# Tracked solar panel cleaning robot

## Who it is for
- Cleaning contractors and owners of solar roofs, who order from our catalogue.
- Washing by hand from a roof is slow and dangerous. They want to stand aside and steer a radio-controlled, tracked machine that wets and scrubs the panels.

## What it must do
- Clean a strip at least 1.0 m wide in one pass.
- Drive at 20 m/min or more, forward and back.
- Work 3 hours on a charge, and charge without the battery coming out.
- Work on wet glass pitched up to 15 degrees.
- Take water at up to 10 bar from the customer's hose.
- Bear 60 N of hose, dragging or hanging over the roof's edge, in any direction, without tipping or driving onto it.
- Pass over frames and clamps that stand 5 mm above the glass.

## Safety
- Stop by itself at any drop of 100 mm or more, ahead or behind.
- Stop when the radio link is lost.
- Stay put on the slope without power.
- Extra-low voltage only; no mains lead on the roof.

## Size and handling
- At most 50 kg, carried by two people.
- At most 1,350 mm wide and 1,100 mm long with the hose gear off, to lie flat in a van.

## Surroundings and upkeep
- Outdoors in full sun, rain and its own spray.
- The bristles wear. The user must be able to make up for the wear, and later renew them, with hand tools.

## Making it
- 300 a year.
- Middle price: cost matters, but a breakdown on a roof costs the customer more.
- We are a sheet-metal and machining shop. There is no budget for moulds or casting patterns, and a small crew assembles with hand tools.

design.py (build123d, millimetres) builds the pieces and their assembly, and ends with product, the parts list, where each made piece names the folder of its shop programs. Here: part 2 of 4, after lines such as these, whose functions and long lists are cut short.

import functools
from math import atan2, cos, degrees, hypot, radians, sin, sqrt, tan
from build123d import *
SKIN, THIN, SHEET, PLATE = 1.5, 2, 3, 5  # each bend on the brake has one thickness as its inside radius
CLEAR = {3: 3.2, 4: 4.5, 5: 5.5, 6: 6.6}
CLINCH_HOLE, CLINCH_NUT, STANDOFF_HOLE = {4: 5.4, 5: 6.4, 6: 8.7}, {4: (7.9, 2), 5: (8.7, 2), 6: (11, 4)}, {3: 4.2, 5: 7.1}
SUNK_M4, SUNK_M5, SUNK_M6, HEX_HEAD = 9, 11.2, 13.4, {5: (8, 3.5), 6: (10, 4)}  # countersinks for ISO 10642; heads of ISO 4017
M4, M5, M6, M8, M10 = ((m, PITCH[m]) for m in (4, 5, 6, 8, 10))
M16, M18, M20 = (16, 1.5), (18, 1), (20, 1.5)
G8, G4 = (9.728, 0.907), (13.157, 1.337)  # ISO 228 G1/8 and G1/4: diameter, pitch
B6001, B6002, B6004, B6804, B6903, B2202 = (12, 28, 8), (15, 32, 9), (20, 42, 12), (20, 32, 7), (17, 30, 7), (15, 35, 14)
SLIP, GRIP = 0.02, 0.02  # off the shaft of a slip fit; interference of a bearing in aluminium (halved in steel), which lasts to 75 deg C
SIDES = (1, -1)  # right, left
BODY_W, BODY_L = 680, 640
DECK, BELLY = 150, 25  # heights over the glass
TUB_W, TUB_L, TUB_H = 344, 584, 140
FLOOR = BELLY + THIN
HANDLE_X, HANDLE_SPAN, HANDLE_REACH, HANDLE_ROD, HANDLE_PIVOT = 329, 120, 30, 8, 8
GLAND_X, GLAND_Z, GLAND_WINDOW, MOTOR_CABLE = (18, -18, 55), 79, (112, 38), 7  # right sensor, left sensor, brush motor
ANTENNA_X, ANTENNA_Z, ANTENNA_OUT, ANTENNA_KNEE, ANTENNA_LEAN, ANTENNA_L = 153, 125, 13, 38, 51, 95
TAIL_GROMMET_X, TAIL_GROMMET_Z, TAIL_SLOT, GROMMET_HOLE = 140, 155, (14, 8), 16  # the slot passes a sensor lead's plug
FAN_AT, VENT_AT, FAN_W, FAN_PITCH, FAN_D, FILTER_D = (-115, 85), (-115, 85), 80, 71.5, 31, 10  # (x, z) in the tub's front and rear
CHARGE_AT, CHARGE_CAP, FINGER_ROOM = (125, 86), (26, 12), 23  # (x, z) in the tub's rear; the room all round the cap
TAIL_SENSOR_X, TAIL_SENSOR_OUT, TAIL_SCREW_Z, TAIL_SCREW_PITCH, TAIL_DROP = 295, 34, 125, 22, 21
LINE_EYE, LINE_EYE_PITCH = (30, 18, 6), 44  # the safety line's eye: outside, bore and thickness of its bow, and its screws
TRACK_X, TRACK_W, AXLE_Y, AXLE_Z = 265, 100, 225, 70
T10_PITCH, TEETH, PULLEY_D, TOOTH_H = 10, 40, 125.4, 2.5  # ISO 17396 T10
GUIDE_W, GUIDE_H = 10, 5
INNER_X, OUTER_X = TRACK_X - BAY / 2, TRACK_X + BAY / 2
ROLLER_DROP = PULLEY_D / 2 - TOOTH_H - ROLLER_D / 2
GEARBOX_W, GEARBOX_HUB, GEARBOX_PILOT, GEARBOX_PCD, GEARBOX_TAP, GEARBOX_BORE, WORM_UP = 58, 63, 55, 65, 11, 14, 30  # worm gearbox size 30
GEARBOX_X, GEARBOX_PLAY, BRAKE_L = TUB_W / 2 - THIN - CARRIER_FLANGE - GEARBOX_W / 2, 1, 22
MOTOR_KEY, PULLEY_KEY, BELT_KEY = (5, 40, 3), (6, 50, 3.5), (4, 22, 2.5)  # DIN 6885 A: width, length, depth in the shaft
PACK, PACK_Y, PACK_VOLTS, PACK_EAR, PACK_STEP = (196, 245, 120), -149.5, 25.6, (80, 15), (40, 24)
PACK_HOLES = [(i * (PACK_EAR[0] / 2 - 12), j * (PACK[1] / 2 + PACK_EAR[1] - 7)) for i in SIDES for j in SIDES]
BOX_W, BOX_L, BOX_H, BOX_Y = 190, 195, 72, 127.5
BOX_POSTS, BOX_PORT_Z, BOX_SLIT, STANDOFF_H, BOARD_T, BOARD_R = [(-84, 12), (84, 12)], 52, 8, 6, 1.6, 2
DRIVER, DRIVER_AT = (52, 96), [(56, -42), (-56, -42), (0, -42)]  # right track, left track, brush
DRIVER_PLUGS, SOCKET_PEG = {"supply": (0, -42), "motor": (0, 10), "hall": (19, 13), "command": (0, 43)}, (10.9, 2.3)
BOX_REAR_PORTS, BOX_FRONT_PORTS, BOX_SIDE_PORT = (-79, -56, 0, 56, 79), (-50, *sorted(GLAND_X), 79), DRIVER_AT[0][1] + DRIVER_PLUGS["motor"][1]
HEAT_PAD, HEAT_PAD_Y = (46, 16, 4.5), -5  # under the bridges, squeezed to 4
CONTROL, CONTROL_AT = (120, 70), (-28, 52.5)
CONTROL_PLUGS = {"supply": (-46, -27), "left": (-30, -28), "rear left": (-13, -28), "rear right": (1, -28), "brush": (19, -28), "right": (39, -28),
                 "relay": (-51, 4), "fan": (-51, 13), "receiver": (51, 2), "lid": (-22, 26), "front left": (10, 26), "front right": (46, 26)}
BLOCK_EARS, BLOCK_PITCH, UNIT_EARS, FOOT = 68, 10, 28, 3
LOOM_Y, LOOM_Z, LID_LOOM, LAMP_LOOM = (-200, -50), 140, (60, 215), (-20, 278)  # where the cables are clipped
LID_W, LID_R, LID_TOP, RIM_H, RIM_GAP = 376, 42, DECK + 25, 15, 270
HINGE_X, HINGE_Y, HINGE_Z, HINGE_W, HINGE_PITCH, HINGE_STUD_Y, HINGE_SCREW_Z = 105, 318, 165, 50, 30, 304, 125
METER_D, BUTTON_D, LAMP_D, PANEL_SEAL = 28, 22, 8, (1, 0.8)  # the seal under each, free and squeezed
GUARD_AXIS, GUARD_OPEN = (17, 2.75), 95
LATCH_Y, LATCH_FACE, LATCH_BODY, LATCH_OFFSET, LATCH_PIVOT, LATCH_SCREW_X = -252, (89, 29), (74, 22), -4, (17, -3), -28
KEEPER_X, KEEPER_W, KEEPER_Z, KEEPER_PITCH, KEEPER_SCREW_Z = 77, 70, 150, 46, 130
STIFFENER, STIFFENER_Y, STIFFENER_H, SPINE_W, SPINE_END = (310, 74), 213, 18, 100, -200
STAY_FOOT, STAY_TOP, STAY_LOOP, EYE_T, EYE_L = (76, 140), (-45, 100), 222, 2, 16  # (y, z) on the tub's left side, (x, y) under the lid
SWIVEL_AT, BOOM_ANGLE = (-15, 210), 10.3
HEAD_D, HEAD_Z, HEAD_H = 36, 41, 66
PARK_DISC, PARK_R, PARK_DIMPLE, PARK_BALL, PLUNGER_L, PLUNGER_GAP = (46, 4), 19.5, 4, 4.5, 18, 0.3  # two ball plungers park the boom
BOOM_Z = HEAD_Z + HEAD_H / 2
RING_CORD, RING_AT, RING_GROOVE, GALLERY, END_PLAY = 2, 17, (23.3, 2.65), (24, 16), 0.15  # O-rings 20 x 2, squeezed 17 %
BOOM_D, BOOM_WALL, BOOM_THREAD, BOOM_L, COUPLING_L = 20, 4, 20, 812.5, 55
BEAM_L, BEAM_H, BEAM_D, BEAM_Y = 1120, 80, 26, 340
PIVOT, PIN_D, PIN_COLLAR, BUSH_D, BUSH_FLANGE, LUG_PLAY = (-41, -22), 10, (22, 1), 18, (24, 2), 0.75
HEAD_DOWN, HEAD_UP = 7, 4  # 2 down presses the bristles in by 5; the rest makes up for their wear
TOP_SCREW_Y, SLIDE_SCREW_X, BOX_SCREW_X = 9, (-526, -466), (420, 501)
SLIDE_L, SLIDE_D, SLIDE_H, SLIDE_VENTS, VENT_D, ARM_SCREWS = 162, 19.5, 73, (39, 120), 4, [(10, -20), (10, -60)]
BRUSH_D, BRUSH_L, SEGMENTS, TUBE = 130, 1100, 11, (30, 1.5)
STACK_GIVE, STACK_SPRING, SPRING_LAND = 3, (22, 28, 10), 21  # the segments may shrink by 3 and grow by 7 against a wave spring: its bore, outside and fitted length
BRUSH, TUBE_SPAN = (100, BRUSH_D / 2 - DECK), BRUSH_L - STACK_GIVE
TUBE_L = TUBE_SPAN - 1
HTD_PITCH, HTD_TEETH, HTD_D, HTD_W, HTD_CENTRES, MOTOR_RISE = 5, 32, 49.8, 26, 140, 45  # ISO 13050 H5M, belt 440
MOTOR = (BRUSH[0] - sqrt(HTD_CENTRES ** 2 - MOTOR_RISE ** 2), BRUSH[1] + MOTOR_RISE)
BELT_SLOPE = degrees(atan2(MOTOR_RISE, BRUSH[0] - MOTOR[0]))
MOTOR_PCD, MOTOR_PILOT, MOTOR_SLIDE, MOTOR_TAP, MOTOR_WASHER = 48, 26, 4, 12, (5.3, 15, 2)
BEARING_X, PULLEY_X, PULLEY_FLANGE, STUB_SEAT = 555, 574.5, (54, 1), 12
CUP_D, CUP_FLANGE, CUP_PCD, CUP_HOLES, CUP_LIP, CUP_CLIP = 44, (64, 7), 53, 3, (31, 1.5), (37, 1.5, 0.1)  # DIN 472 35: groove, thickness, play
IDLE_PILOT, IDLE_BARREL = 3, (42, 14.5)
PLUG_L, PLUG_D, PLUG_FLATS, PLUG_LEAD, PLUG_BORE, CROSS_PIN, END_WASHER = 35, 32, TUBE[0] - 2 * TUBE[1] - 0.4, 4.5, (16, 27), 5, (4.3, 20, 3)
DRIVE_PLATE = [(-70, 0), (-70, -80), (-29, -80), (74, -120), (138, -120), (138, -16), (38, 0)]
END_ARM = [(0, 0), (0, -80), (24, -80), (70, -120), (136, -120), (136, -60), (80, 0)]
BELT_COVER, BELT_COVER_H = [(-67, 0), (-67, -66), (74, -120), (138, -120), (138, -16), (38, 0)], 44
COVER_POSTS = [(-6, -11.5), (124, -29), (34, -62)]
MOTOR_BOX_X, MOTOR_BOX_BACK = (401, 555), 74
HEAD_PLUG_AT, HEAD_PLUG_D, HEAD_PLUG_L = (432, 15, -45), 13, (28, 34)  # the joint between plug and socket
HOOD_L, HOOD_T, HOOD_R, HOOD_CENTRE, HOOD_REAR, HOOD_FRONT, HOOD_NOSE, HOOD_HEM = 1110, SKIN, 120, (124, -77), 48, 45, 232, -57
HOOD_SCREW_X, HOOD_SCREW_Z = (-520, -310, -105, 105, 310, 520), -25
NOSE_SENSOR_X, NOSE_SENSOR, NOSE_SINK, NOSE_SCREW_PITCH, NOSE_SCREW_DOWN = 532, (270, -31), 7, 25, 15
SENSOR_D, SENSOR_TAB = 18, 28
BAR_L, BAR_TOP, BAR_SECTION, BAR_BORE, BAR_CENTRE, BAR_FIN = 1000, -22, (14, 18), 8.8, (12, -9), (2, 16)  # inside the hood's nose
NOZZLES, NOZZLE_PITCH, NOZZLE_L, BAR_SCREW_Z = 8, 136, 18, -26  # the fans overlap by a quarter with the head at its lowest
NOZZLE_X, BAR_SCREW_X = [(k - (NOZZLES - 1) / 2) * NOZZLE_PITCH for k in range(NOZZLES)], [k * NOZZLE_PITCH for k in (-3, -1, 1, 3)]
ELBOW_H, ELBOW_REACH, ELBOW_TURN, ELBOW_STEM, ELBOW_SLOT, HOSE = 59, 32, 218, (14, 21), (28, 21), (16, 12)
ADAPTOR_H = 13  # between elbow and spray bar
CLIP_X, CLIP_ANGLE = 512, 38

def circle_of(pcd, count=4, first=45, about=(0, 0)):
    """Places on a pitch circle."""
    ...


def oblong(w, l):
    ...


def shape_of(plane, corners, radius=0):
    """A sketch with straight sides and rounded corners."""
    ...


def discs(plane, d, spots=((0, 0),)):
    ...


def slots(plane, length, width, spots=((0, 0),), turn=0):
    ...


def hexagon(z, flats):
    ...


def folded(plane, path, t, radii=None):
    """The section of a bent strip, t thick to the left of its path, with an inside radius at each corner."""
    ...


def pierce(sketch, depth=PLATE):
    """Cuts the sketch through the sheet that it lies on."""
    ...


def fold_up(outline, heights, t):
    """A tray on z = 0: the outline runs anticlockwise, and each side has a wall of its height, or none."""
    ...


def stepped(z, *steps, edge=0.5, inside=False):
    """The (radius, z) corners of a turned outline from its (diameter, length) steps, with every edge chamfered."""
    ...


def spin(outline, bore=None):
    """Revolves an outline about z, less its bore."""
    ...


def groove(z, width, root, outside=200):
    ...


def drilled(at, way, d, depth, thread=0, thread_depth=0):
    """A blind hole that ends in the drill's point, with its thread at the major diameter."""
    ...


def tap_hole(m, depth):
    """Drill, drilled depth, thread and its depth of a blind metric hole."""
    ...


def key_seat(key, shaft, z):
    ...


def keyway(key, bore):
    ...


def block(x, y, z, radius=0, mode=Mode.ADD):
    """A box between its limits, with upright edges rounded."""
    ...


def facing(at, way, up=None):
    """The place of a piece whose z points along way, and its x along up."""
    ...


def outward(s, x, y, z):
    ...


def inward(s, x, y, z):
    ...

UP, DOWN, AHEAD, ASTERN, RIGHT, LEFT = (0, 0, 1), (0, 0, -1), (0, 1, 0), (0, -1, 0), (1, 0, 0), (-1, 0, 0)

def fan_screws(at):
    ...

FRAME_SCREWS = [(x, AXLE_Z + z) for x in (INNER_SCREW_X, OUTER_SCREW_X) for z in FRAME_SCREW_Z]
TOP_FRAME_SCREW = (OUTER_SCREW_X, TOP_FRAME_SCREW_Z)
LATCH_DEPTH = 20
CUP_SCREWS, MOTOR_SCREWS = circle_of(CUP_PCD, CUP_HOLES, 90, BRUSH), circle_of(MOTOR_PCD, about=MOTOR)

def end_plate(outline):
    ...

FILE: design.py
def make_drive_plate():
    """The motor slides in its slots to tension the belt; with the cover off, an open spanner clamps it there on thick washers, under which the coat is masked."""
    with BuildPart() as p:
        end_plate(DRIVE_PLATE)
        pierce(slots(Plane.YZ, MOTOR_PILOT + 0.3 + MOTOR_SLIDE, MOTOR_PILOT + 0.3, [MOTOR]))
        pierce(slots(Plane.YZ, CLEAR[5] + MOTOR_SLIDE, CLEAR[5], MOTOR_SCREWS))
        pierce(discs(Plane.YZ, M5[0], COVER_POSTS))
    return p.part


def make_end_arm():
    with BuildPart() as p:
        end_plate(END_ARM)
        pierce(discs(Plane.YZ, CLEAR[6], ARM_SCREWS))
    return p.part


SLIDE_POCKET, SLIDE_TAP = ((20, SLIDE_L - 5), (5 - SLIDE_H, -19), 3, 6), tap_hole(6, 13)  # x, z, wall, corner radius
SLIDE_TOP_TAPS = [(x + BEAM_L / 2, TOP_SCREW_Y) for x in SLIDE_SCREW_X]
SLIDE_END_TAPS = [(y, z + SHEET) for y, z in ARM_SCREWS]


def make_end_slide():
    """Carries the end arm inside the beam, and draws out to free the brush."""
    (x0, x1), (z0, z1), wall, radius = SLIDE_POCKET
    with BuildPart() as p:
        block((0, SLIDE_L), (0, SLIDE_D), (-SLIDE_H, 0))
        extrude(shape_of(Plane.XZ.offset(-SLIDE_D), [(x0, z0), (x1, z0), (x1, z1), (x0, z1)], radius), amount=SLIDE_D - wall, mode=Mode.SUBTRACT)
        pierce(discs(Plane.XZ, VENT_D, [(x, -SLIDE_H / 2) for x in SLIDE_VENTS]))
        for x, y in SLIDE_TOP_TAPS:
            drilled((x, y, 0), DOWN, *SLIDE_TAP)
        for y, z in SLIDE_END_TAPS:
            drilled((0, y, z), RIGHT, *SLIDE_TAP)
    return p.part


def on_hood(angle, run=0, lift=0):
    """The (y, z) of the hood's top at an angle forward of its crown, run further along the tangent and lifted off it."""
    a, r = radians(angle), HOOD_R + lift
    return HOOD_CENTRE[0] + r * sin(a) + run * cos(a), HOOD_CENTRE[1] + r * cos(a) - run * sin(a)


def hood_plane(angle, x=0, run=0):
    return Plane((x, *on_hood(angle, run)), x_dir=RIGHT, z_dir=(0, sin(radians(angle)), cos(radians(angle))))


def make_hood():
    def down_to(angle, y):
        return on_hood(angle, (y - on_hood(angle)[0]) / cos(radians(angle)))
    apex = on_hood(HOOD_FRONT, -HOOD_R * tan(radians(HOOD_FRONT + HOOD_REAR) / 2))
    path = [(HOOD_NOSE, HOOD_HEM), down_to(HOOD_FRONT, HOOD_NOSE), apex, down_to(-HOOD_REAR, BEAM_D), (BEAM_D, HOOD_HEM)]
    with BuildPart() as p:
        extrude(folded(Plane.YZ, path, HOOD_T, [HOOD_T, HOOD_R - HOOD_T, HOOD_T]), amount=HOOD_L / 2, both=True)
        fillet(p.edges().filter_by(Axis.Y).group_by(Axis.Z)[0], 5)
        pierce(discs(Plane.XZ.offset(-BEAM_D), CLINCH_HOLE[5], [(x, HOOD_SCREW_Z) for x in HOOD_SCREW_X]))
        pierce(discs(Plane.XZ.offset(-HOOD_NOSE), CLEAR[4], [(x, BAR_TOP + BAR_SCREW_Z) for x in BAR_SCREW_X]))
        pierce(slots(hood_plane(HOOD_FRONT, run=(FEED_Y - on_hood(HOOD_FRONT, lift=-HOOD_T)[0]) / cos(radians(HOOD_FRONT))), *ELBOW_SLOT, turn=90))
        pierce(discs(hood_plane(HOOD_FRONT, run=NOSE_SCREW_DOWN), CLINCH_HOLE[4], [(x, 0) for x in NOSE_SCREWS]))
    return p.part


FEED_Y = HOOD_NOSE - HOOD_T - BAR_CENTRE[0]
NOSE_SCREWS = [s * NOSE_SENSOR_X + k * NOSE_SCREW_PITCH / 2 for s in SIDES for k in SIDES]
NOSE_FOOT = on_hood(HOOD_FRONT, NOSE_SCREW_DOWN)
NOSE_OUT, NOSE_DROP = NOSE_SENSOR[0] - NOSE_FOOT[0], NOSE_FOOT[1] - NOSE_SENSOR[1]


def make_nose_bracket():
    """Holds a front edge sensor; the origin lies on the hood's slope, between its screws."""
    w, tab, a = NOSE_SCREW_PITCH / 2 + 9, SENSOR_TAB / 2, radians(HOOD_FRONT)
    slope = Plane((0, 0, 0), x_dir=RIGHT, z_dir=(0, sin(a), cos(a)))
    with BuildPart() as p:
        extrude(folded(Plane.YZ, [(0, 0), (NOSE_DROP / tan(a), -NOSE_DROP), (NOSE_OUT + tab, -NOSE_DROP)], SHEET), amount=tab, both=True)
        extrude(shape_of(slope, [(-w, -8), (w, -8), (w, 6), (tab, 22), (-tab, 22), (-w, 6)]), amount=SHEET)
        fillet(p.edges().filter_by(Axis.Z).group_by(Axis.Y)[-1], tab - 1)
        pierce(discs(slope, CLEAR[4], [(s * NOSE_SCREW_PITCH / 2, 0) for s in SIDES]))
        pierce(discs(Plane.XY.offset(-NOSE_DROP), SENSOR_D + 0.4, [(0, NOSE_OUT)]))
    return p.part


def bar_section():
    """The spray bar's extruded section, with its bore at the core size of G1/8."""
    (deep, high), (fin, tall) = BAR_SECTION, BAR_FIN
    near, far = BAR_CENTRE[0] - deep / 2, BAR_CENTRE[0] + deep / 2
    with BuildSketch(Plane.YZ) as section:
        Polygon((near, 0), (near, fin - high), (0, fin - high), (0, -high - tall), (fin, -high - tall), (fin, -high), (far, -high), (far, 0), align=None)
        fillet(section.vertices(), 0.8)
        with Locations(BAR_CENTRE):
            Circle(BAR_BORE / 2, mode=Mode.SUBTRACT)
    return section.sketch


PORT_TAP, PLUG_DEPTH = (BAR_BORE, 11, G8[0], 9.5), 10


def make_spray_bar():
    """Its nozzles wet the glass ahead of the brush"""
    with BuildPart() as p:
        extrude(bar_section(), amount=BAR_L / 2, both=True)
        pierce(discs(Plane.XZ, CLINCH_HOLE[4], [(x, BAR_SCREW_Z) for x in BAR_SCREW_X]))
        drilled((0, BAR_CENTRE[0], 0), DOWN, *PORT_TAP)
        for x in NOZZLE_X:
            drilled((x, BAR_CENTRE[0], -BAR_SECTION[1]), UP, *PORT_TAP)
        for s in SIDES:
            pierce(discs(Plane.YZ.offset(s * BAR_L / 2), G8[0], [BAR_CENTRE]), PLUG_DEPTH)
    return p.part


def make_motor_box():
    """The rear wall lies on z = 0; the top is screwed into the beam, and the bottom rests on its flange."""
    w, h, reach = MOTOR_BOX_X[1] - MOTOR_BOX_X[0], BEAM_H - 2 * SHEET, MOTOR_BOX_BACK + 17
    with BuildPart() as p:
        fold_up([(0, 0), (w, 0), (w, h), (0, h)], [reach, 0, MOTOR_BOX_BACK + 3, MOTOR_BOX_BACK - 2], THIN)
        pierce(discs(Plane.XZ, CLINCH_HOLE[4], [(x - MOTOR_BOX_X[0], MOTOR_BOX_BACK + TOP_SCREW_Y) for x in BOX_SCREW_X]))
    return p.part


def make_belt_cover():
    """The outer face lies on z = 0, seen from inside."""
    with BuildPart() as p:
        fold_up([(-y, z) for y, z in BELT_COVER[::-1]], [BELT_COVER_H] * len(BELT_COVER), THIN)
        pierce(discs(Plane.XY, CLEAR[5], [(-y, z) for y, z in COVER_POSTS]))
    return p.part


CUP_IN, CUP_SEAT = BEARING_X - CUP_LIP[1] - BEAM_L / 2 - PLATE, B2202[1] + SLIP
CUP = (stepped(CUP_IN, (CUP_D - 0.1, -CUP_IN), CUP_FLANGE), stepped(CUP_IN, (*CUP_LIP, 0.3), (CUP_SEAT, CUP_FLANGE[1] - CUP_IN - CUP_LIP[1]), inside=True))
CUP_GROOVE = (CUP_IN + CUP_LIP[1] + B2202[2], CUP_CLIP[1] + CUP_CLIP[2], CUP_CLIP[0])
IDLE_CUP = (stepped(-IDLE_PILOT, (CUP_D - 0.1, IDLE_PILOT), CUP_FLANGE, IDLE_BARREL),
            stepped(-IDLE_PILOT, (CUP_SEAT, IDLE_PILOT + CUP_FLANGE[1] + IDLE_BARREL[1] - CUP_LIP[1]), (*CUP_LIP, 0.3), edge=1, inside=True))
CUP_FLANGE_HOLES = [(x, y, CUP_FLANGE[1]) for x, y in circle_of(CUP_PCD, CUP_HOLES, 0)]


def cup(outline, bore):
    """A flanged housing whose screws lie flush; the origin is on the end plate's outer face."""
    spin(outline, bore)
    with Locations(*CUP_FLANGE_HOLES):
        CounterSinkHole(CLEAR[4] / 2, SUNK_M4 / 2, CUP_FLANGE[1], 90)


def make_brush_housing():
    """Locates the roller: the drive end's bearing lies between its lip and a circlip"""
    z, width, root = CUP_GROOVE
    with BuildPart() as p:
        cup(*CUP)
        extrude(discs(Plane.XY.offset(z), root), amount=width, mode=Mode.SUBTRACT)
    return p.part


def make_idle_housing():
    """The idle end's bearing floats in its bore, 3.5 out to the lip and 5.5 in, wherever the slide is clamped"""
    with BuildPart() as p:
        cup(*IDLE_CUP)
    return p.part


def make_brush_tube():
    """Drives the brush segments by its square"""
    side, wall = TUBE
    with BuildPart() as p:
        extrude(shape_of(Plane.XY, oblong(side, side)), amount=TUBE_L / 2, both=True)
        pierce(shape_of(Plane.XY, oblong(side - 2 * wall, side - 2 * wall)), BRUSH_L)
        pierce(discs(Plane.YZ, CROSS_PIN, [(0, s * (TUBE_SPAN - PLUG_L) / 2) for s in SIDES]), side)
    return p.part


STUB_PLUG, STUB_COLLAR, SHOULDER_D = (PLUG_D, PLUG_L, PLUG_LEAD), (40, 2, 0.3), 20
BEARING_AT, PULLEY_AT, PULLEY_L = BEARING_X - BRUSH_L / 2, PULLEY_X - BRUSH_L / 2, 2 * PULLEY_FLANGE[1] + HTD_W
COLLAR_L, IDLE_SHOULDER_X, DRAW = PULLEY_AT - BEARING_AT - B2202[2], BRUSH_L / 2 + STUB_COLLAR[1] + STACK_SPRING[2], 0.3  # each shaft ends short, so that its screw clamps
IDLE_STUB = stepped(-PLUG_L, STUB_PLUG, (SPRING_LAND, IDLE_SHOULDER_X - BRUSH_L / 2 + STACK_GIVE), (B2202[0] - SLIP / 2, COLLAR_L + B2202[2] - DRAW))
DRIVE_STUB = stepped(-PLUG_L, STUB_PLUG, STUB_COLLAR, (SHOULDER_D, BEARING_AT - STUB_COLLAR[1]), (B2202[0] + GRIP / 2, PULLEY_AT - BEARING_AT - DRAW), (STUB_SEAT - SLIP, PULLEY_L))
STUB_TAP, BELT_KEY_AT = tap_hole(4, 11), PULLEY_L / 2


def stub(outline):
    """A journal with a hollow square plug, which is bonded into the brush tube between centres and pinned"""
    spin(outline)
    with BuildSketch() as flats:
        Circle(PLUG_D)
        Rectangle(PLUG_FLATS, PLUG_FLATS, mode=Mode.SUBTRACT)
    extrude(flats.sketch, amount=-PLUG_L, mode=Mode.SUBTRACT)
    drilled((0, 0, -PLUG_L), UP, *PLUG_BORE)
    pierce(discs(Plane.YZ, CROSS_PIN, [(0, -PLUG_L / 2)]), PLUG_D)
    drilled((0, 0, outline[-1][1]), DOWN, *STUB_TAP)


def make_idle_stub():
    with BuildPart() as p:
        stub(IDLE_STUB)
    return p.part


def make_drive_stub():
    with BuildPart() as p:
        stub(DRIVE_STUB)
        key_seat(BELT_KEY, STUB_SEAT, PULLEY_AT + BELT_KEY_AT)
    return p.part


def make_brush_collar():
    """Slides on the idle stub, and passes the wave spring's 40 to 95 N to the segments; it comes off with that end's bearing to change them"""
    with BuildPart() as p:
        extrude(discs(Plane.XY, STUB_COLLAR[0]), amount=STUB_COLLAR[1])
        pierce(discs(Plane.XY, SPRING_LAND + 0.4))
    return p.part


COLLAR_FLANGE = (30, 2)
BEARING_COLLAR = stepped(0, (SHOULDER_D, COLLAR_L - COLLAR_FLANGE[1]), COLLAR_FLANGE, edge=0.3), stepped(0, (B2202[0] + 0.1, COLLAR_L), inside=True)


def make_bearing_collar():
    """Clamped against a brush bearing's inner ring by the end screw; its flange carries the pulley at the drive end, and the wave spring at the other"""
    with BuildPart() as p:
        spin(*BEARING_COLLAR)
    return p.part


BUSH_L, PIN_TAIL = PLATE + 2 * LUG_PLAY, 18
PIN_HOLE = (2, PIN_COLLAR[1] + BUSH_L + BUSH_FLANGE[1] + 1.1)
PIVOT_PIN = stepped(-PIN_TAIL, (M10[0], PIN_TAIL, 1), (*PIN_COLLAR, 0.2), (PIN_D - 0.05, 13, 1))
PIVOT_BUSH = stepped(0, (BUSH_D, BUSH_L, 1), BUSH_FLANGE), stepped(0, (PIN_D + 0.1, BUSH_L + BUSH_FLANGE[1]), inside=True)


def make_pivot_pin():
    """Bolted into the outer track plate, with its clip outside the lug."""
    with BuildPart() as p:
        spin(PIVOT_PIN)
        pierce(discs(Plane.YZ, PIN_HOLE[0], [(0, PIN_HOLE[1])]), PIN_D)
    return p.part


def make_pivot_bush():
    """With both clips and bushes pulled, the head draws off forward."""
    with BuildPart() as p:
        spin(*PIVOT_BUSH)
    return p.part


# ---- Standard parts
def rounded_turn(corners, arc):
    """Revolves an outline that ends in an arc through its last three corners."""
    with BuildSketch(Plane.XZ) as section:
        with BuildLine():
            Polyline((0, arc[-1][1]), (0, corners[0][1]), *corners, arc[0])
            ThreePointArc(*arc)
            if arc[-1][0]:
                Line(arc[-1], (0, arc[-1][1]))
        make_face()
    revolve(section.sketch, Axis.Z)


def shank(m, length, top=0):
    lead = min(0.12 * m, 0.6)
    return [(m / 2 - lead, -length), (m / 2, lead - length), (m / 2, top)]


@functools.cache
def make_cap_screw(m, length):
    head, key = {3: (5.5, 2.5), 4: (7, 3), 5: (8.5, 4), 6: (10, 5)}[m]
    with BuildPart() as p:
        spin([*shank(m, length), (head / 2, 0), (head / 2, 0.9 * m), (0.45 * head, m)])
        extrude(hexagon(m, key), amount=-0.55 * m, mode=Mode.SUBTRACT)
    return p.part


@functools.cache
def make_button_screw(m, length):
    head, key = {3: (5.7, 2), 4: (7.6, 2.5), 5: (9.5, 3), 6: (10.5, 4), 8: (14, 5)}[m]
    high = 0.55 * m
    with BuildPart() as p:
        rounded_turn([*shank(m, length), (head / 2, 0)], [(head / 2, 0.15 * high), (0.37 * head, 0.66 * high), (0.22 * head, high)])
        extrude(hexagon(high, key), amount=-0.6 * high, mode=Mode.SUBTRACT)
    return p.part


@functools.cache
def make_sunk_screw(m, length):
    with BuildPart() as p:
        spin([*shank(m, length, -0.62 * m), (1.12 * m, 0)])
        extrude(hexagon(0, {4: 2.5, 5: 3, 6: 4}[m]), amount=-0.44 * m, mode=Mode.SUBTRACT)
    return p.part


def hex_body(flats, z, high):
    extrude(hexagon(z, flats), amount=high)
    edge = min(0.06 * flats, high / 4)
    revolve(shape_of(Plane.XZ, [(flats / 2, z), (0.58 * flats, z + edge), (0.58 * flats, z + high - edge), (flats / 2, z + high), (flats, z + high), (flats, z)]), Axis.Z, mode=Mode.SUBTRACT)


@functools.cache
def make_hex_screw(m, length):
    with BuildPart() as p:
        hex_body(HEX_HEAD[m][0], 0, HEX_HEAD[m][1])
        spin(shank(m, length))
    return p.part


@functools.cache
def make_nut(m, flats, high, collar=0):
    with BuildPart() as p:
        hex_body(flats, 0, high)
        if collar:
            spin([(0.47 * flats, high), (0.4 * flats, high + collar)])
        pierce(discs(Plane.XY, m), high + collar)
    return p.part


def make_dome_nut():
    with BuildPart() as p:
        hex_body(8, 0, 4)
        rounded_turn([(3.8, 4)], [(3.8, 6.2), (2.69, 8.89), (0, 10)])
        extrude(discs(Plane.XY, 5), amount=6, mode=Mode.SUBTRACT)
    return p.part


@functools.cache
def make_ring(bore, outside, high, edge=0):
    with BuildPart() as p:
        spin(stepped(0, (outside, high), edge=edge), stepped(0, (bore, high), edge=edge, inside=True))
    return p.part


def make_inner_ring(bearing):
    return make_ring(bearing[0], bearing[0] + 0.32 * (bearing[1] - bearing[0]), bearing[2], 0.3)


def make_outer_ring(bearing):
    return make_ring(bearing[0] + 0.35 * (bearing[1] - bearing[0]), bearing[1], bearing[2], 0.3)


@functools.cache
def make_clinch_nut(m):
    with BuildPart() as p:
        spin(stepped(-0.9, (CLINCH_HOLE[m], 0.9), CLINCH_NUT[m], edge=0))
        pierce(discs(Plane.XY, m))
    return p.part


@functools.cache
def make_stud(m, length):
    with BuildPart() as p:
        spin([(r, -z) for r, z in shank(m, length)[::-1]])
    return p.part


def make_e_clip(clip, outside):
    with BuildPart() as p:
        spin(stepped(0, (outside, clip[1]), edge=0), stepped(0, (clip[0], clip[1]), edge=0, inside=True))
        block((0, outside), (-0.42 * clip[0], 0.42 * clip[0]), (0, clip[1]), mode=Mode.SUBTRACT)
    return p.part


def make_circlip():
    """DIN 472, as it sits in its groove."""
    d, t, _ = CUP_CLIP
    eyes = [circle_of(d - 7, 1, s * 25)[0] for s in SIDES]
    with BuildPart() as p:
        extrude(discs(Plane.XY, d), amount=t)
        pierce(discs(Plane.XY, d - 5.6, [(0.6, 0)]))
        extrude(discs(Plane.XY, 5.4, eyes), amount=t)
        pierce(discs(Plane.XY, 2.5, eyes))
        block((0, d), (-4.5, 4.5), (0, t), mode=Mode.SUBTRACT)
    return p.part


def make_end_washer():
    bore, outside, high = END_WASHER
    with BuildPart() as p:
        spin(stepped(0, (outside, high), edge=0.3), [(bore / 2, 0), (bore / 2, high - (SUNK_M4 - bore) / 2), (SUNK_M4 / 2, high)])
    return p.part


def make_key(key):
    with BuildPart() as p:
        extrude(slots(Plane.YZ, key[1], key[0], turn=90), amount=key[0])
    return p.part


def make_o_ring(bore):
    with BuildPart() as p:
        Torus((bore + RING_CORD) / 2, RING_CORD / 2)
    return p.part


def make_r_clip():
    with BuildPart() as p:
        with BuildLine() as wire:
            Line((-9, 0), (14, 0))
            ThreePointArc((14, 0), (17.5, 3.5), (14, 7))
            Spline((14, 7), (6.5, 3.3), (4.1, 4.1), (0, 5.8), (-4.1, 4.1), (-6.5, 3.3), (-9, 4.5), tangents=[(-1, rise) for rise in (0, 0, 1, 0, -1, 0, 1)])
        sweep(discs(Plane.YZ.offset(-9), 1.6), wire.line)
    return p.part


def make_gland(cable):
    """Its halves close round the lead once the plug is through."""
    with BuildPart() as p:
        hex_body(20, 0, 5)
        spin(stepped(-10, (M16[0], 15), (19, 12, 2)))
        pierce(discs(Plane.XY, cable), 20)
    return p.part


def make_grommet(hole, bore, wall, lip=2):
    with BuildPart() as p:
        spin(stepped(-wall - 2, (hole + 2 * lip, 2), (hole, wall), (hole + 4, 2), edge=0))
        pierce(discs(Plane.XY, bore), 10)
    return p.part


def make_slot_grommet():
    with BuildPart() as p:
        for z, high, lip in ((0, 2, 4), (-THIN, THIN, 0), (-THIN - 2, 2, 4)):
            extrude(slots(Plane.XY.offset(z), TAIL_SLOT[0] + lip, TAIL_SLOT[1] + lip), amount=high)
        pierce(discs(Plane.XY, 3.8), 10)
    return p.part


def make_spring_pin():
    with BuildPart() as p:
        spin(stepped(-TUBE[0] / 2, (CROSS_PIN + 2 * GRIP, TUBE[0])), stepped(-TUBE[0] / 2, (3, TUBE[0]), edge=0, inside=True))
        block((0, CROSS_PIN), (-0.2, 0.2), (-TUBE[0], TUBE[0]), mode=Mode.SUBTRACT)
    return p.part


def make_cover_post():
    with BuildPart() as p:
        hex_body(8, 0, BELT_COVER_H - THIN)
        spin([*shank(5, 5), (2.5, BELT_COVER_H + 4.5), (2, BELT_COVER_H + 5)])
    return p.part


# ---- Bought units
def along_belt(centres, pitch, count, radius, every=1):
    """Places at each pitch along such a belt, with x pointing out of it."""
    arc, places = count * pitch / 2, []
    for k in range(0, round((2 * centres + 2 * arc) / pitch), every):
        run = k * pitch
        x = min(run, centres) - min(max(run - centres - arc, 0), centres)
        turn = 90 - 180 * (min(max(run - centres, 0), arc) + max(run - 2 * centres - arc, 0)) / arc
        places.append(Pos(x, 0) * Rot(0, 0, turn) * Pos(radius, 0))
    return places

def make_track_belt():
    land, centres = PULLEY_D / 2, 2 * AXLE_Y
    tooth = [(land, 2.65), (land - TOOTH_H, 1.75), (land - TOOTH_H, -1.75), (land, -2.65)]
    with BuildSketch() as tread:
        with Locations((AXLE_Y, 0)):
            SlotCenterToCenter(centres, 2 * AXLE_Z)
        with Locations(*along_belt(centres, T10_PITCH, TEETH, AXLE_Z, 2)):
            Rectangle(5, 4, mode=Mode.SUBTRACT)
    teeth = [tuple((place * Pos(corner)).position)[:2] for place in along_belt(centres, T10_PITCH, TEETH, 0) for corner in tooth]
    with BuildPart() as p:
        extrude(tread.sketch - slots(Plane.XY, centres + 2 * (land - GUIDE_H), 2 * (land - GUIDE_H), [(AXLE_Y, 0)]), amount=TRACK_W / 2, both=True)
        toothed = shape_of(Plane.XY, teeth).face()
        extrude([Pos(0, 0, z) * toothed for z in (GUIDE_W / 2, -TRACK_W / 2)], amount=(TRACK_W - GUIDE_W) / 2, mode=Mode.SUBTRACT)
    return p.part


HTD_GROOVE_W, HTD_GROOVE_AT = 3.2, HTD_D / 2 - 0.6


def make_belt_pulley():
    flange = (*PULLEY_FLANGE, 0.2)
    with BuildPart() as p:
        spin(stepped(0, flange, (HTD_D, HTD_W), flange), stepped(0, (STUB_SEAT, PULLEY_L), inside=True))
        with BuildSketch(Plane.XY.offset(PULLEY_FLANGE[1])):
            with PolarLocations(HTD_GROOVE_AT + 2, HTD_TEETH):
                SlotCenterToCenter(4, HTD_GROOVE_W)
        extrude(amount=HTD_W, mode=Mode.SUBTRACT)
        keyway(BELT_KEY, STUB_SEAT)
    return p.part


def make_brush_belt():
    with BuildSketch() as section:
        with Locations((HTD_CENTRES / 2, 0)):
            SlotCenterToCenter(HTD_CENTRES, HTD_D + 3.4)
            SlotCenterToCenter(HTD_CENTRES, HTD_D, mode=Mode.SUBTRACT)
        with Locations(*along_belt(HTD_CENTRES, HTD_PITCH, HTD_TEETH, HTD_GROOVE_AT + 0.1)):
            Circle(1.45)
    with BuildPart() as p:
        extrude(section.sketch, amount=HTD_W - 1)
    return p.part


MOTOR_END, MOTOR_LEAD = 126, (116, 2)


def make_track_motor():
    """Size 30 worm gearbox with its motor and brake ahead; the origin is the middle of the hollow shaft."""
    half, worm = GEARBOX_W / 2, [(0, WORM_UP)]
    with BuildPart() as p:
        extrude(shape_of(Plane.YZ, [(-40, -40), (40, -40), (40, 44), (-40, 44)], 8), amount=half - 2, both=True)
        extrude(discs(Plane.YZ, 75), amount=half, both=True)
        extrude(discs(Plane.YZ, GEARBOX_PILOT), amount=GEARBOX_HUB / 2, both=True)
        extrude(shape_of(Plane.XZ.offset(-48), [(x, z + WORM_UP) for x, z in oblong(60, 60)], 8), amount=-8)
        for d, y, length in [(52, -42, 90), (54, 56, 70), *[(59, y, 4) for y in range(60, 104, 8)], (57, MOTOR_END - 18, 18), (55, MOTOR_END, BRAKE_L)]:
            extrude(discs(Plane.XZ.offset(-y), d, worm), amount=-length)
        block((-14, 14), (MOTOR_LEAD[0] - 8, MOTOR_LEAD[0] + 8), (MOTOR_LEAD[1] - 6, MOTOR_LEAD[1] + 8), 2)
        pierce(discs(Plane.YZ, 25.2), GEARBOX_HUB)
        pierce(discs(Plane.YZ, 30.2), GEARBOX_HUB / 2 - 11.9)
        for s in SIDES:
            pierce(discs(Plane.YZ.offset(s * half), M6[0], circle_of(GEARBOX_PCD)), GEARBOX_TAP)
    return p.part


def make_track_output():
    with BuildPart() as p:
        spin(stepped(-GEARBOX_HUB / 2, (25, 12), (30, GEARBOX_HUB - 24), (25, 12)), stepped(-GEARBOX_HUB / 2, (GEARBOX_BORE, GEARBOX_HUB), inside=True))
        keyway(MOTOR_KEY, GEARBOX_BORE)
    return p.part


BRUSH_MOTOR_L, PULLEY_OUT = 128, PULLEY_X - BEAM_L / 2


def make_brush_motor():
    with BuildPart() as p:
        spin(stepped(-BRUSH_MOTOR_L, (54, 14), (57, 54), (60, 8), (56, 40), (60, 12), (MOTOR_PILOT, 3)))
        pierce(discs(Plane.XY, 17.2), 20)
        pierce(discs(Plane.XY, 5, circle_of(MOTOR_PCD)), MOTOR_TAP)
    return p.part


def make_brush_output():
    with BuildPart() as p:
        spin(stepped(-20, (17, 20 + PULLEY_OUT), (STUB_SEAT - SLIP, PULLEY_L - DRAW)))
        key_seat(BELT_KEY, STUB_SEAT, PULLEY_OUT + BELT_KEY_AT)
        drilled((0, 0, PULLEY_OUT + PULLEY_L - DRAW), DOWN, *STUB_TAP)
    return p.part


def make_brush_segment():
    length, rows, tufts, tip = BRUSH_L / SEGMENTS, 7, 10, 7
    with BuildPart() as tuft:
        spin([(2.5, 23), (tip, sqrt((BRUSH_D / 2) ** 2 - tip ** 2))])
    with BuildPart() as p:
        Cylinder(25, length)
        with Locations(*[Pos(0, 0, (row - rows // 2) * length / rows) * Rot(0, 0, (k + 3 * row / rows) * 360 / tufts) * Rot(0, 90, 0) for row in range(rows) for k in range(tufts)]):
            add(tuft.part)
        pierce(shape_of(Plane.XY, oblong(TUBE[0] + 0.4, TUBE[0] + 0.4)), length)
    return p.part


PACK_PLUG = (-86, PACK_Y + PACK[1] / 2 - 22, FLOOR + PACK[2])


def make_battery():
    """One pack, on ears, with a sunk handle; its stepped end lies under the latch."""
    w, l, h = PACK
    with BuildPart() as p:
        block((-w / 2, w / 2), (-l / 2, l / 2), (0, h), 8)
        chamfer(p.edges().group_by(Axis.Z)[-1], 2)
        extrude(shape_of(Plane.XY, oblong(PACK_EAR[0], l + 2 * PACK_EAR[1]), 5), amount=FOOT)
        block((-w / 2, w / 2), (-l / 2, PACK_STEP[0] - l / 2), (h - PACK_STEP[1], h), mode=Mode.SUBTRACT)
        block((-35, 35), (-50, 50), (h - 24, h), 8, Mode.SUBTRACT)
        block((-10, 10), (-50, 50), (h - 6, h))
        pierce(discs(Plane.XY, CLEAR[5], PACK_HOLES))
        pierce(slots(Plane.XY.offset(h), 16, 8, [(PACK_PLUG[0], PACK_PLUG[1] - PACK_Y)], 90), 8)
    return p.part


def make_battery_plug():
    with BuildPart() as p:
        block((-8, 8), (-12, 12), (0, 14), 3)
        extrude(slots(Plane.XY, 16 + 2 * GRIP, 8 + 2 * GRIP, turn=90), amount=-7)
    return p.part


def footed_unit(ears, size):
    """A housing on a foot with two holes."""
    extrude(slots(Plane.XY, 2 * ears + 14, 14), amount=FOOT)
    block((-size[0] / 2, size[0] / 2), (-size[1] / 2, size[1] / 2), (0, size[2]), 2)
    pierce(discs(Plane.XY, CLEAR[5], [(s * ears, 0) for s in SIDES]))


BLOCK_H, FUSE_H, RELAY_H = 18, 22, 40


def make_terminal_block():
    """Three covered bars, from the rear: the fused plus, minus, and the motors' plus."""
    with BuildPart() as p:
        footed_unit(BLOCK_EARS, (120, 3 * BLOCK_PITCH, BLOCK_H))
        for s in SIDES:
            block((-60, 60), (s * BLOCK_PITCH / 2 - 1, s * BLOCK_PITCH / 2 + 1), (BLOCK_H, BLOCK_H + 6))
    return p.part


def make_fuse_holder():
    with BuildPart() as p:
        footed_unit(UNIT_EARS, (40, 22, FUSE_H))
    return p.part


def make_relay():
    with BuildPart() as p:
        footed_unit(UNIT_EARS, (36, 34, RELAY_H))
    return p.part


def air_frame(depth):
    extrude(shape_of(Plane.XY, oblong(FAN_W, FAN_W), 4), amount=depth)
    extrude(discs(Plane.XY, FAN_W - 4), amount=depth, mode=Mode.SUBTRACT)
    pierce(discs(Plane.XY, CLEAR[4], fan_screws((0, 0))), depth)
    for way in (0, 90):
        extrude(slots(Plane.XY.offset(depth), FAN_W - 1, 3, turn=way), amount=-3)


def make_fan():
    """With its finger guard."""
    with BuildPart() as p:
        air_frame(FAN_D)
        with BuildSketch(Plane.XY.offset(FAN_D)):
            for r in (31, 23.5):
                Circle(r + 1)
                Circle(r - 1, mode=Mode.SUBTRACT)
        extrude(amount=-2)
        extrude(discs(Plane.XY.offset(FAN_D), 32), amount=-22)
    return p.part


def make_exit_filter():
    with BuildPart() as p:
        air_frame(FILTER_D)
    return p.part


CHARGE_IN = 20


def make_charge_socket():
    """With its cap screwed on; its leads leave it sideways."""
    with BuildPart() as p:
        spin(stepped(-CHARGE_IN, (16, 8), (M20[0], CHARGE_IN - 8), (28, 3), (22, 15), (*CHARGE_CAP, 1)))
    return p.part


def make_heat_pad():
    with BuildPart() as p:
        extrude(shape_of(Plane.XY, oblong(*HEAT_PAD[:2])), amount=HEAT_PAD[2])
    return p.part


def make_receiver():
    with BuildPart() as p:
        block((-13, 13), (-23.5, 23.5), (0, 15), 2)
    return p.part


def make_antenna():
    """A whip on a right-angle bulkhead socket, 1/4-36, leaning forward under the boom's swing."""
    with BuildPart() as p:
        extrude(discs(Plane.XZ, 6.35), amount=9)
        extrude(discs(Plane.XZ, 9), amount=-ANTENNA_OUT)
        extrude(discs(Plane.XY.offset(-6), 10, [(0, ANTENNA_OUT)]), amount=18)
        extrude(discs(Plane.XY, 7, [(0, ANTENNA_OUT)]), amount=ANTENNA_KNEE + 2)
        whip = Plane((0, ANTENNA_OUT, ANTENNA_KNEE), x_dir=RIGHT, z_dir=(0, sin(radians(ANTENNA_LEAN)), cos(radians(ANTENNA_LEAN))))
        extrude(discs(whip, 6), amount=9)
        extrude(discs(whip, 4.5), amount=ANTENNA_L)
    return p.part


def make_socket():
    with BuildPart() as p:
        spin(stepped(0, (HEAD_PLUG_D, HEAD_PLUG_L[1] - 8), (10, 8), edge=1))
        extrude(discs(Plane.XY, 9.5), amount=8, mode=Mode.SUBTRACT)
    return p.part


def make_plug():
    with BuildPart() as p:
        spin(stepped(-8, (9.5 + 2 * GRIP, 8, 0.5), (HEAD_PLUG_D, HEAD_PLUG_L[0] - 8), (10, 8), edge=1))
    return p.part


def make_plug_clip():
    up = BEAM_D - SHEET - HEAD_PLUG_AT[1]
    with BuildPart() as p:
        block((-10, 10), (-8, 8), (0, 1), 2)
        extrude(discs(Plane.XZ, 2 * up - 0.4, [(0, up)]), amount=4, both=True)
        pierce(discs(Plane.XZ, HEAD_PLUG_D - 0.06, [(0, up)]))
        block((-4.5, 4.5), (-4, 4), (up, 2 * up), mode=Mode.SUBTRACT)
    return p.part


def make_stay_eye():
    """Swaged onto the lid's stay, which leaves along x."""
    with BuildPart() as p:
        extrude(discs(Plane.XY, 10), amount=EYE_T)
        block((0, 8), (-2, 2), (0, EYE_T))
        extrude(discs(Plane.YZ.offset(7), 4.6, [(0, 2.4)]), amount=EYE_L - 7)
        pierce(discs(Plane.XY, 5.3))
    return p.part


def make_line_eye():
    """Takes the safety line; its bow lies level, so that the line can swing to either side."""
    outside, bore, thick = LINE_EYE
    middle = [(0, outside / 2 + 1)]
    with BuildPart() as p:
        extrude(slots(Plane.XY, LINE_EYE_PITCH + 18, 18), amount=SHEET)
        extrude(discs(Plane.XZ, outside, middle), amount=thick / 2, both=True)
        pierce(discs(Plane.XZ, bore, middle))
        pierce(discs(Plane.XY, CLEAR[5], [(s * LINE_EYE_PITCH / 2, 0) for s in SIDES]))
    return p.part


SENSOR_TOP = 26


def make_sensor():
    with BuildPart() as p:
        spin(stepped(-32, (SENSOR_D, 48), (15, 5), (8, SENSOR_TOP - 21), edge=0.8))
        extrude(discs(Plane.XY.offset(-32), 14), amount=0.6, mode=Mode.SUBTRACT)
    return p.part


def make_voltmeter():
    with BuildPart() as p:
        spin(stepped(-22, (METER_D, 22), (39, 4), edge=0.8))
        extrude(discs(Plane.XY.offset(4), 34), amount=-0.8, mode=Mode.SUBTRACT)
        block((-12, 12), (-6, 6), (2.8, 4), 1, Mode.SUBTRACT)
    return p.part


def make_button():
    with BuildPart() as p:
        spin(stepped(-30, (18, 10), (BUTTON_D, 20), (25, 2.5), (15, 0.8, 0.3), edge=0.8))
    return p.part


def make_lamp():
    with BuildPart() as p:
        rounded_turn([(LAMP_D / 2, -16), (LAMP_D / 2, 0), (5, 0), (4.5, 1.5)], [(2.5, 1.5), (1.5, 2.4), (0, 2.7)])
    return p.part


GUARD_BASE = 1.5


def make_guard_base():
    with BuildPart() as p:
        block((-15.5, 15.5), (-15.5, GUARD_AXIS[0] - 3), (0, GUARD_BASE), 2)
        for x in ((-15.5, -12), (12, 15.5)):
            block(x, (10, GUARD_AXIS[0] + 2), (0, GUARD_AXIS[1] + 2))
        block((-15.5, 15.5), (10, GUARD_AXIS[0] + 9), (0, 0.3))
        block((-15.5, 15.5), (GUARD_AXIS[0] + 6, GUARD_AXIS[0] + 9), (0, GUARD_AXIS[1] + 8 * cos(radians(GUARD_OPEN))))
        extrude(discs(Plane.YZ, 2, [GUARD_AXIS]), amount=13, both=True)
        pierce(discs(Plane.XY, BUTTON_D + 0.3))
    return p.part


def make_guard_flap():
    """Drawn shut, about its hinge."""
    low = GUARD_BASE - GUARD_AXIS[1]
    with BuildPart() as p:
        block((-15.5, 15.5), (-32.5, 0), (6.5, 8))
        for x, y in (((-15.5, 15.5), (-32.5, -31)), ((-15.5, -14), (-32.5, -9)), ((14, 15.5), (-32.5, -9))):
            block(x, y, (low, 8))
        block((-11.8, 11.8), (-1.5, 0), (0, 8))
        extrude(discs(Plane.YZ, 4.6), amount=11.8, both=True)
        pierce(discs(Plane.YZ, 2.1), 12)
    return p.part


def make_latch_body():
    with BuildPart() as p:
        extrude(slots(Plane.XY, *LATCH_FACE), amount=3)
        fillet(p.edges().group_by(Axis.Z)[-1], 2)
        extrude(slots(Plane.XY, *LATCH_BODY, [(LATCH_OFFSET, 0)]), amount=-LATCH_DEPTH + 0.3)
        pierce(slots(Plane.XY, 66, 17.6, [(-4.5, 0)]), 3)
        block((0, 28), (-8.8, 8.8), (-LATCH_DEPTH, 0), mode=Mode.SUBTRACT)
        block((-18, 40), (-5, 5), (-LATCH_DEPTH, -6), mode=Mode.SUBTRACT)
        extrude(discs(Plane.XZ, 3, [LATCH_PIVOT]), amount=10, both=True)
        extrude(discs(Plane.XY.offset(-LATCH_DEPTH), 5, [(LATCH_SCREW_X, 0)]), amount=11, mode=Mode.SUBTRACT)
    return p.part


def make_latch_lever():
    """The lever with its push button, and the pawl that swings under the keeper."""
    pawl = KEEPER_Z - LID_TOP
    with BuildPart() as p:
        extrude(slots(Plane.XY.offset(-3), 62, 17, [(-6, 0)]), amount=6)
        extrude(discs(Plane.XY.offset(3), 12, [(-23, 0)]), amount=0.6)
        extrude(discs(Plane.XZ, 8, [LATCH_PIVOT]), amount=4.5, both=True)
        extrude(shape_of(Plane.XZ, [(20, -2), (20, pawl - 5), (52, pawl - 5), (52, pawl - 2.5), (47, pawl), (25, pawl), (25, -2)]), amount=4.5, both=True)
        pierce(discs(Plane.XZ, 3.1, [LATCH_PIVOT]), 10)
    return p.part


def make_hinge_leaf():
    """The fixed half of a friction hinge, about its pin; the other half stops on its front face."""
    face, half = BODY_L / 2 - HINGE_Y, HINGE_W / 2
    with BuildPart() as p:
        block((-half, half), (face, face + 3), (HINGE_SCREW_Z - HINGE_Z - 8, -6.3))
        for s in SIDES:
            ear = Plane.YZ.offset(s * (half - 6))
            extrude(discs(ear, 12), amount=6, both=True)
            extrude(shape_of(ear, [(face, -9), (face + 3, -9), (face + 3, 0), (face, 0)]), amount=6, both=True)
        extrude(discs(Plane.YZ, 6), amount=half, both=True)
        pierce(discs(Plane.XZ, CLEAR[5], [(s * HINGE_PITCH / 2, HINGE_SCREW_Z - HINGE_Z) for s in SIDES]), 10)
    return p.part


def make_hinge_flap():
    half, top = HINGE_W / 2, LID_TOP - SHEET - HINGE_Z
    with BuildPart() as p:
        block((-half, half), (-21, -6.5), (top - 3, top))
        block((12.2 - half, half - 12.2), (-7, 0), (0, top))
        extrude(discs(Plane.YZ, 12), amount=half - 12.2, both=True)
        block((12.2 - half, half - 12.2), (0, 8), (BODY_L / 2 - HINGE_Y + 3, top))
        pierce(discs(Plane.YZ, 6.05), half)
        pierce(discs(Plane.XY.offset(top), CLEAR[4], [(s * HINGE_PITCH / 2, HINGE_STUD_Y - HINGE_Y) for s in SIDES]))
    return p.part


def make_handle_post():
    """Slotted toward -x, so that the bail folds inward only."""
    with BuildPart() as p:
        rounded_turn([*shank(5, 9), (7.5, 0)], [(7.5, 10), (6, 13.5), (3, 15)])
        block((-8, HANDLE_ROD / 2), (-HANDLE_ROD / 2 - 0.05, HANDLE_ROD / 2 + 0.05), (HANDLE_PIVOT - HANDLE_ROD / 2, 15), mode=Mode.SUBTRACT)
        extrude(discs(Plane.XZ, 3, [(0, HANDLE_PIVOT)]), amount=6, both=True)
    return p.part


def make_handle_bail():
    """Drawn upright, about its pivots."""
    half = HANDLE_SPAN / 2
    with BuildPart() as p:
        with BuildLine(Plane.YZ) as path:
            FilletPolyline((-half, 0), (-half, HANDLE_REACH), (half, HANDLE_REACH), (half, 0), radius=10)
        sweep(discs(Plane.XY, HANDLE_ROD, [(0, -half)]), path.line)
        for s in SIDES:
            extrude(discs(Plane.XZ.offset(s * half), HANDLE_ROD - 0.2), amount=2.5, both=True)
        pierce(discs(Plane.XZ, 3.05), HANDLE_SPAN)
    return p.part


BALL_Z = HEAD_Z + PARK_DIMPLE / 2 - PARK_BALL / sqrt(2)  # seated in a dimple
BALL_LIFT = BALL_Z + PARK_BALL / 2 - HEAD_Z


def make_plunger():
    """Its mouth lies on z = 0."""
    with BuildPart() as p:
        spin(stepped(-PLUNGER_L, (M8[0], PLUNGER_L), edge=0.6))
        extrude(hexagon(-PLUNGER_L, 4), amount=3, mode=Mode.SUBTRACT)
        spin(None, [(PARK_BALL / 2 + 0.05, -PARK_BALL - 0.1), (PARK_BALL / 2 + 0.05, -0.4), (PARK_BALL / 2 - 0.13, 0)])
    return p.part


def make_plunger_ball():
    with BuildPart() as p:
        Sphere(PARK_BALL / 2)
    return p.part


def make_coupling():
    """A knurled sleeve between two hexagons."""
    with BuildPart() as p:
        spin(stepped(0, (27, 5), (23, 13), (23.5, 4), (27, 16), (22, COUPLING_L - 38), edge=1))
        for z in (7, 42):
            hex_body(24, z, 11)
        for k in range(7):
            groove(23.75 + 2 * k, 0.5, 26.4)
        spin(None, stepped(0, (BOOM_D, BOOM_THREAD), (12, 15), (16.5, COUPLING_L - BOOM_THREAD - 15), edge=0, inside=True))
    return p.part


def make_outlet():
    with BuildPart() as p:
        hex_body(17, 0, 5)
        spin(stepped(-8, (G4[0], 13), (23, 13), (19, 2), (25, 2)), stepped(-8, (9, 14), (HOSE[0], 16), edge=0, inside=True))
    return p.part


def make_adaptor():
    with BuildPart() as p:
        hex_body(17, 0, ADAPTOR_H)
        spin(stepped(-6.5, (G8[0], 8)), stepped(-6.5, (6, ADAPTOR_H - 3.5), (G4[0], 10), edge=0, inside=True))
    return p.part


def make_elbow():
    """Its stem passes through the hood, and its head turns on the stem."""
    with BuildPart() as p:
        hex_body(17, ELBOW_STEM[1], 6)
        spin(stepped(-8, (G4[0], 8), (ELBOW_STEM[0], ELBOW_STEM[1] + 6, 0), (23, 3), (19, 2), (22, ELBOW_H - ELBOW_STEM[1] - 1, 4)))
        for d, back, length in ((19, 0, ELBOW_REACH), (26, 0, 2), (25, 4, 17)):
            extrude(discs(Plane.YZ.offset(ELBOW_REACH - back), d, [(0, ELBOW_H)]), amount=-length)
        extrude(discs(Plane.XY.offset(-8), 9), amount=ELBOW_H + 13, mode=Mode.SUBTRACT)
        extrude(discs(Plane.YZ, 11, [(0, ELBOW_H)]), amount=ELBOW_REACH, mode=Mode.SUBTRACT)
        extrude(discs(Plane.YZ.offset(ELBOW_REACH), HOSE[0], [(0, ELBOW_H)]), amount=-16, mode=Mode.SUBTRACT)
    return p.part


HOSE_WAY, HOSE_END = Vector(cos(radians(ELBOW_TURN)), sin(radians(ELBOW_TURN)), 0), Vector(-0.3, -0.74, 0.6)
HOSE_RUN = [(-71, -60, 5), (-150, -115, 35), (-211, -219, 135)]  # from the elbow's corner


def make_hose():
    """At work its free end is pushed into the swivel's outlet: 305 lie between the sockets, which are 284 apart with the head at its lowest."""
    start, leaves = HOSE_WAY * (ELBOW_REACH - 16), HOSE_WAY * (ELBOW_REACH + 2)
    with BuildPart() as p:
        with BuildLine() as path:
            Line(start, leaves)
            Spline(leaves, *HOSE_RUN, tangents=[HOSE_WAY, HOSE_END])
        with BuildSketch(Plane(start, z_dir=HOSE_WAY)):
            Circle(HOSE[0] / 2)
            Circle(HOSE[1] / 2, mode=Mode.SUBTRACT)
        sweep(path=path.line)
    return p.part


def make_nozzle():
    """The tip is turned along the bar, and clamped by the cap nut."""
    with BuildPart() as p:
        hex_body(12, 0, 5)
        hex_body(14, 7, 8)
        spin(stepped(-6.5, (G8[0], 14.5), (9, NOZZLE_L - 8, 1)), stepped(-6.5, (5, NOZZLE_L + 2.5), (1.2, 4), edge=0, inside=True))
        block((-5, 5), (-0.6, 0.6), (NOZZLE_L - 2, NOZZLE_L), mode=Mode.SUBTRACT)
    return p.part


def make_bar_plug():
    with BuildPart() as p:
        spin(stepped(-8, (G8[0], 8), (14, 3)))
        extrude(hexagon(3, 5), amount=-4, mode=Mode.SUBTRACT)
    return p.part


CLIP_UP = 4


def make_cable_clip(width):
    with BuildPart() as p:
        block((-width / 2 - 4, width / 2 + 4), (-3, 3), (0, 1))
        extrude(slots(Plane.XZ, width + 3, 8, [(0, CLIP_UP)]), amount=2, both=True)
        pierce(slots(Plane.XZ, width + 0.1, 5, [(0, CLIP_UP)]))
    return p.part


def make_cable_flag():
    with BuildPart() as p:
        extrude(discs(Plane.YZ, 5.2), amount=7, both=True)
        block((-7, 7), (0, 32), (-0.2, 0.2))
        pierce(discs(Plane.YZ, 4.2), 8)
    return p.part


# ---- Places
HEAD, LID = Pos(0, BEAM_Y, DECK), Pos(0, 0, LID_TOP)
SWIVEL = LID * Pos(*SWIVEL_AT)
BOOM = SWIVEL * Rot(0, 0, BOOM_ANGLE - 90) * Pos(0, 0, BOOM_Z)
BOX, BAR = Pos(0, BOX_Y, FLOOR), HEAD * Pos(0, HOOD_NOSE - HOOD_T, BAR_TOP) * Rot(0, 0, 180)
FEED = HEAD * Pos(0, FEED_Y, BAR_TOP + ADAPTOR_H)
ROLLER_Z, TAIL_SHELF, UNDER_BOXES = AXLE_Z - ROLLER_DROP, TAIL_SCREW_Z - TAIL_DROP, -SHEET - STIFFENER_H
BOARD_TOP = STANDOFF_H + BOARD_T
SHELVES = ([HEAD * Pos(s * NOSE_SENSOR_X, NOSE_SENSOR[0], NOSE_SENSOR[1] + SHEET) for s in SIDES]
           + [Pos(s * TAIL_SENSOR_X, -BODY_L / 2 - TAIL_SENSOR_OUT, TAIL_SHELF + SHEET) for s in SIDES])
SENSORS = [shelf * Pos(0, 0, -NOSE_SINK * (k < 2)) for k, shelf in enumerate(SHELVES)]
STAY_EYES = [facing((THIN - TUB_W / 2, *STAY_FOOT), RIGHT, AHEAD), LID * facing((*STAY_TOP, UNDER_BOXES), DOWN, AHEAD)]
FAN, VENT = (facing((x, e * (TUB_L / 2 - THIN), z), (0, -e, 0)) for e, (x, z) in ((1, FAN_AT), (-1, VENT_AT)))
CHARGE = facing((CHARGE_AT[0], -TUB_L / 2, CHARGE_AT[1]), ASTERN)
DEPTH_TRAVEL = -PIVOT[0] - Vector(-PIVOT[0], -BEAM_H - PIVOT[1]).rotate(Axis.Z, -HEAD_DOWN).X
HOOD_CLIPS = [HEAD * Location(hood_plane(-CLIP_ANGLE, s * CLIP_X)) for s in SIDES]
FLIP = Rot(180, 0, 0)


def on_motor(x):
    """On the brush motor's axis, with x toward the brush."""
    return HEAD * facing((x, *MOTOR), RIGHT, (0, cos(radians(BELT_SLOPE)), -sin(radians(BELT_SLOPE))))


def on_brush(s, x):
    """On the brush's axis."""
    return HEAD * facing((s * x, *BRUSH), (s, 0, 0), on_motor(0).x_axis.direction)


def wheel_faces(ys, z, way, lift=0):
    """Both faces of the track wheels at these y, looking out of the wheel (1) or into it (-1)."""
    return [facing((s * TRACK_X + k * s * (TRACK_W / 2 + lift), y, z), (way * k * s, 0, 0)) for s in SIDES for y in ys for k in (-1, 1)]


def plate_faces(spots, lift=0):
    """Places on the far faces of the track plates: right inner, right outer, left inner, left outer."""
    return [place for s in SIDES for place in [inward(s, INNER_X - SHEET - lift, y, z) for y, z in spots] + [outward(s, OUTER_X + SHEET + lift, y, z) for y, z in spots]]


def frame_places(y, way):
    """At y(e) in front (1) and at the rear (-1): the right unit's eight, the left's, and then the two upper ones."""
    return ([facing((s * x, e * y(e), z), (0, e * way, 0)) for s in SIDES for x, z in FRAME_SCREWS for e in SIDES]
            + [facing((s * TOP_FRAME_SCREW[0], -y(-1), TOP_FRAME_SCREW[1]), (0, -way, 0)) for s in SIDES])


def nose_places(lift):
    return [HEAD * Location(hood_plane(HOOD_FRONT, x, NOSE_SCREW_DOWN)) * Pos(0, 0, lift) for x in NOSE_SCREWS]


# ---- Cables
def cable(d, finish, *route):
    """A cable through the corners of its route, rounded at each; a name in the route is the body that carries what follows, a number its bend radius."""
    body, radius, corners, radii = "chassis", 6 * d, [], []
    for item in route:
        if isinstance(item, str):
            body = item
        elif isinstance(item, int):
            radius = item
        else:
            corners.append((body, Vector(item)))
            radii.append(radius)
    legs = [b[1] - a[1] for a, b in zip(corners, corners[1:])]
    ways = [leg.normalized() for leg in legs]
    wants = [0, *(r * tan(radians(a.get_angle(b)) / 2) for r, a, b in zip(radii[1:], ways, ways[1:])), 0]
    room = [min(1, 0.97 * leg.length / max(a + b, 1e-6)) for leg, a, b in zip(legs, wants, wants[1:])]
    through = [(*corners[0], ways[0])]
    for k in range(1, len(legs)):
        (body, corner), back = corners[k], wants[k] * min(room[k - 1], room[k])
        through += [(body, corner - ways[k - 1] * back, ways[k - 1]), (body, corner + ways[k] * back, ways[k])]
    through.append((*corners[-1], ways[-1]))
    return {"d": d, "finish": finish, "through": [[body, [round(v, 2) for v in at], [round(v, 3) for v in way]] for body, at, way in through]}


PLUG_Z, PORT_Z = FLOOR + BOARD_TOP + 2, FLOOR + BOX_PORT_Z


def driver_plug(k, name, z=PLUG_Z):
    return DRIVER_AT[k][0] + DRIVER_PLUGS[name][0], BOX_Y + DRIVER_AT[k][1] + DRIVER_PLUGS[name][1], z


def control_plug(name, z=PLUG_Z):
    return CONTROL_AT[0] + CONTROL_PLUGS[name][0], BOX_Y + CONTROL_AT[1] + CONTROL_PLUGS[name][1], z


def over_hood(x, angle):
    y, z = on_hood(angle, lift=CLIP_UP + 1)
    return x, BEAM_Y + y, DECK + z


def flag_legs(s):
    """The straight runs of a front and a rear sensor cable that carry their marker flags."""
    return (over_hood(s * 536, 30), over_hood(s * 536, 8)), ((s * 268, -334, 154), (s * 190, -312, 153))


def flag_place(a, b, way):
    along = (Vector(b) - Vector(a)).normalized()
    return Location(Plane((Vector(a) + Vector(b)) / 2, x_dir=along, z_dir=along.cross(Vector(way))))


def nose_cable(s, name):
    x, y, z = SENSORS[s < 0].position
    clip = HOOD_CLIPS[s < 0] * Pos(0, 0, CLIP_UP)
    return cable(4, "black rubber", "head", 14, (x, y, z + SENSOR_TOP), (x, y, z + SENSOR_TOP + 12), 80, *flag_legs(s)[0], over_hood(s * 528, -12), (clip * Pos(0, 26, 0)).position, (clip * Pos(0, -14, 0)).position,
                 (s * 440, 371, 156), (s * 60, 369, 155), 13, (s * 2.1, 369, DECK + CLIP_UP), (s * 2.1, 331, DECK + CLIP_UP),
                 "chassis", (GLAND_X[s < 0], 331, GLAND_Z), control_plug(name, PORT_Z), control_plug(name))


def along_wall(s, z):
    """The run through the clips on the tub's side."""
    return [(s * (TUB_W / 2 - THIN - CLIP_UP), y, z) for y in (LOOM_Y[0] - 24, LOOM_Y[1] + 26)]


def tail_cable(s, name):
    x, y, z = SENSORS[2 + (s < 0)].position
    port = s * BOX_REAR_PORTS[-1]
    return cable(4, "black rubber", (x, y, z + SENSOR_TOP), (x, y, 155), *flag_legs(s)[1], (s * TAIL_GROMMET_X, -312, TAIL_GROMMET_Z), (s * TAIL_GROMMET_X, -270, TAIL_GROMMET_Z), *along_wall(s, LOOM_Z + 2.5),
                 (port, -12, LOOM_Z - 6), (port, 6, PORT_Z + 2.2), (port, 110, PORT_Z + 2.2), (s * 50, 130, 90), control_plug(name, 90), control_plug(name))
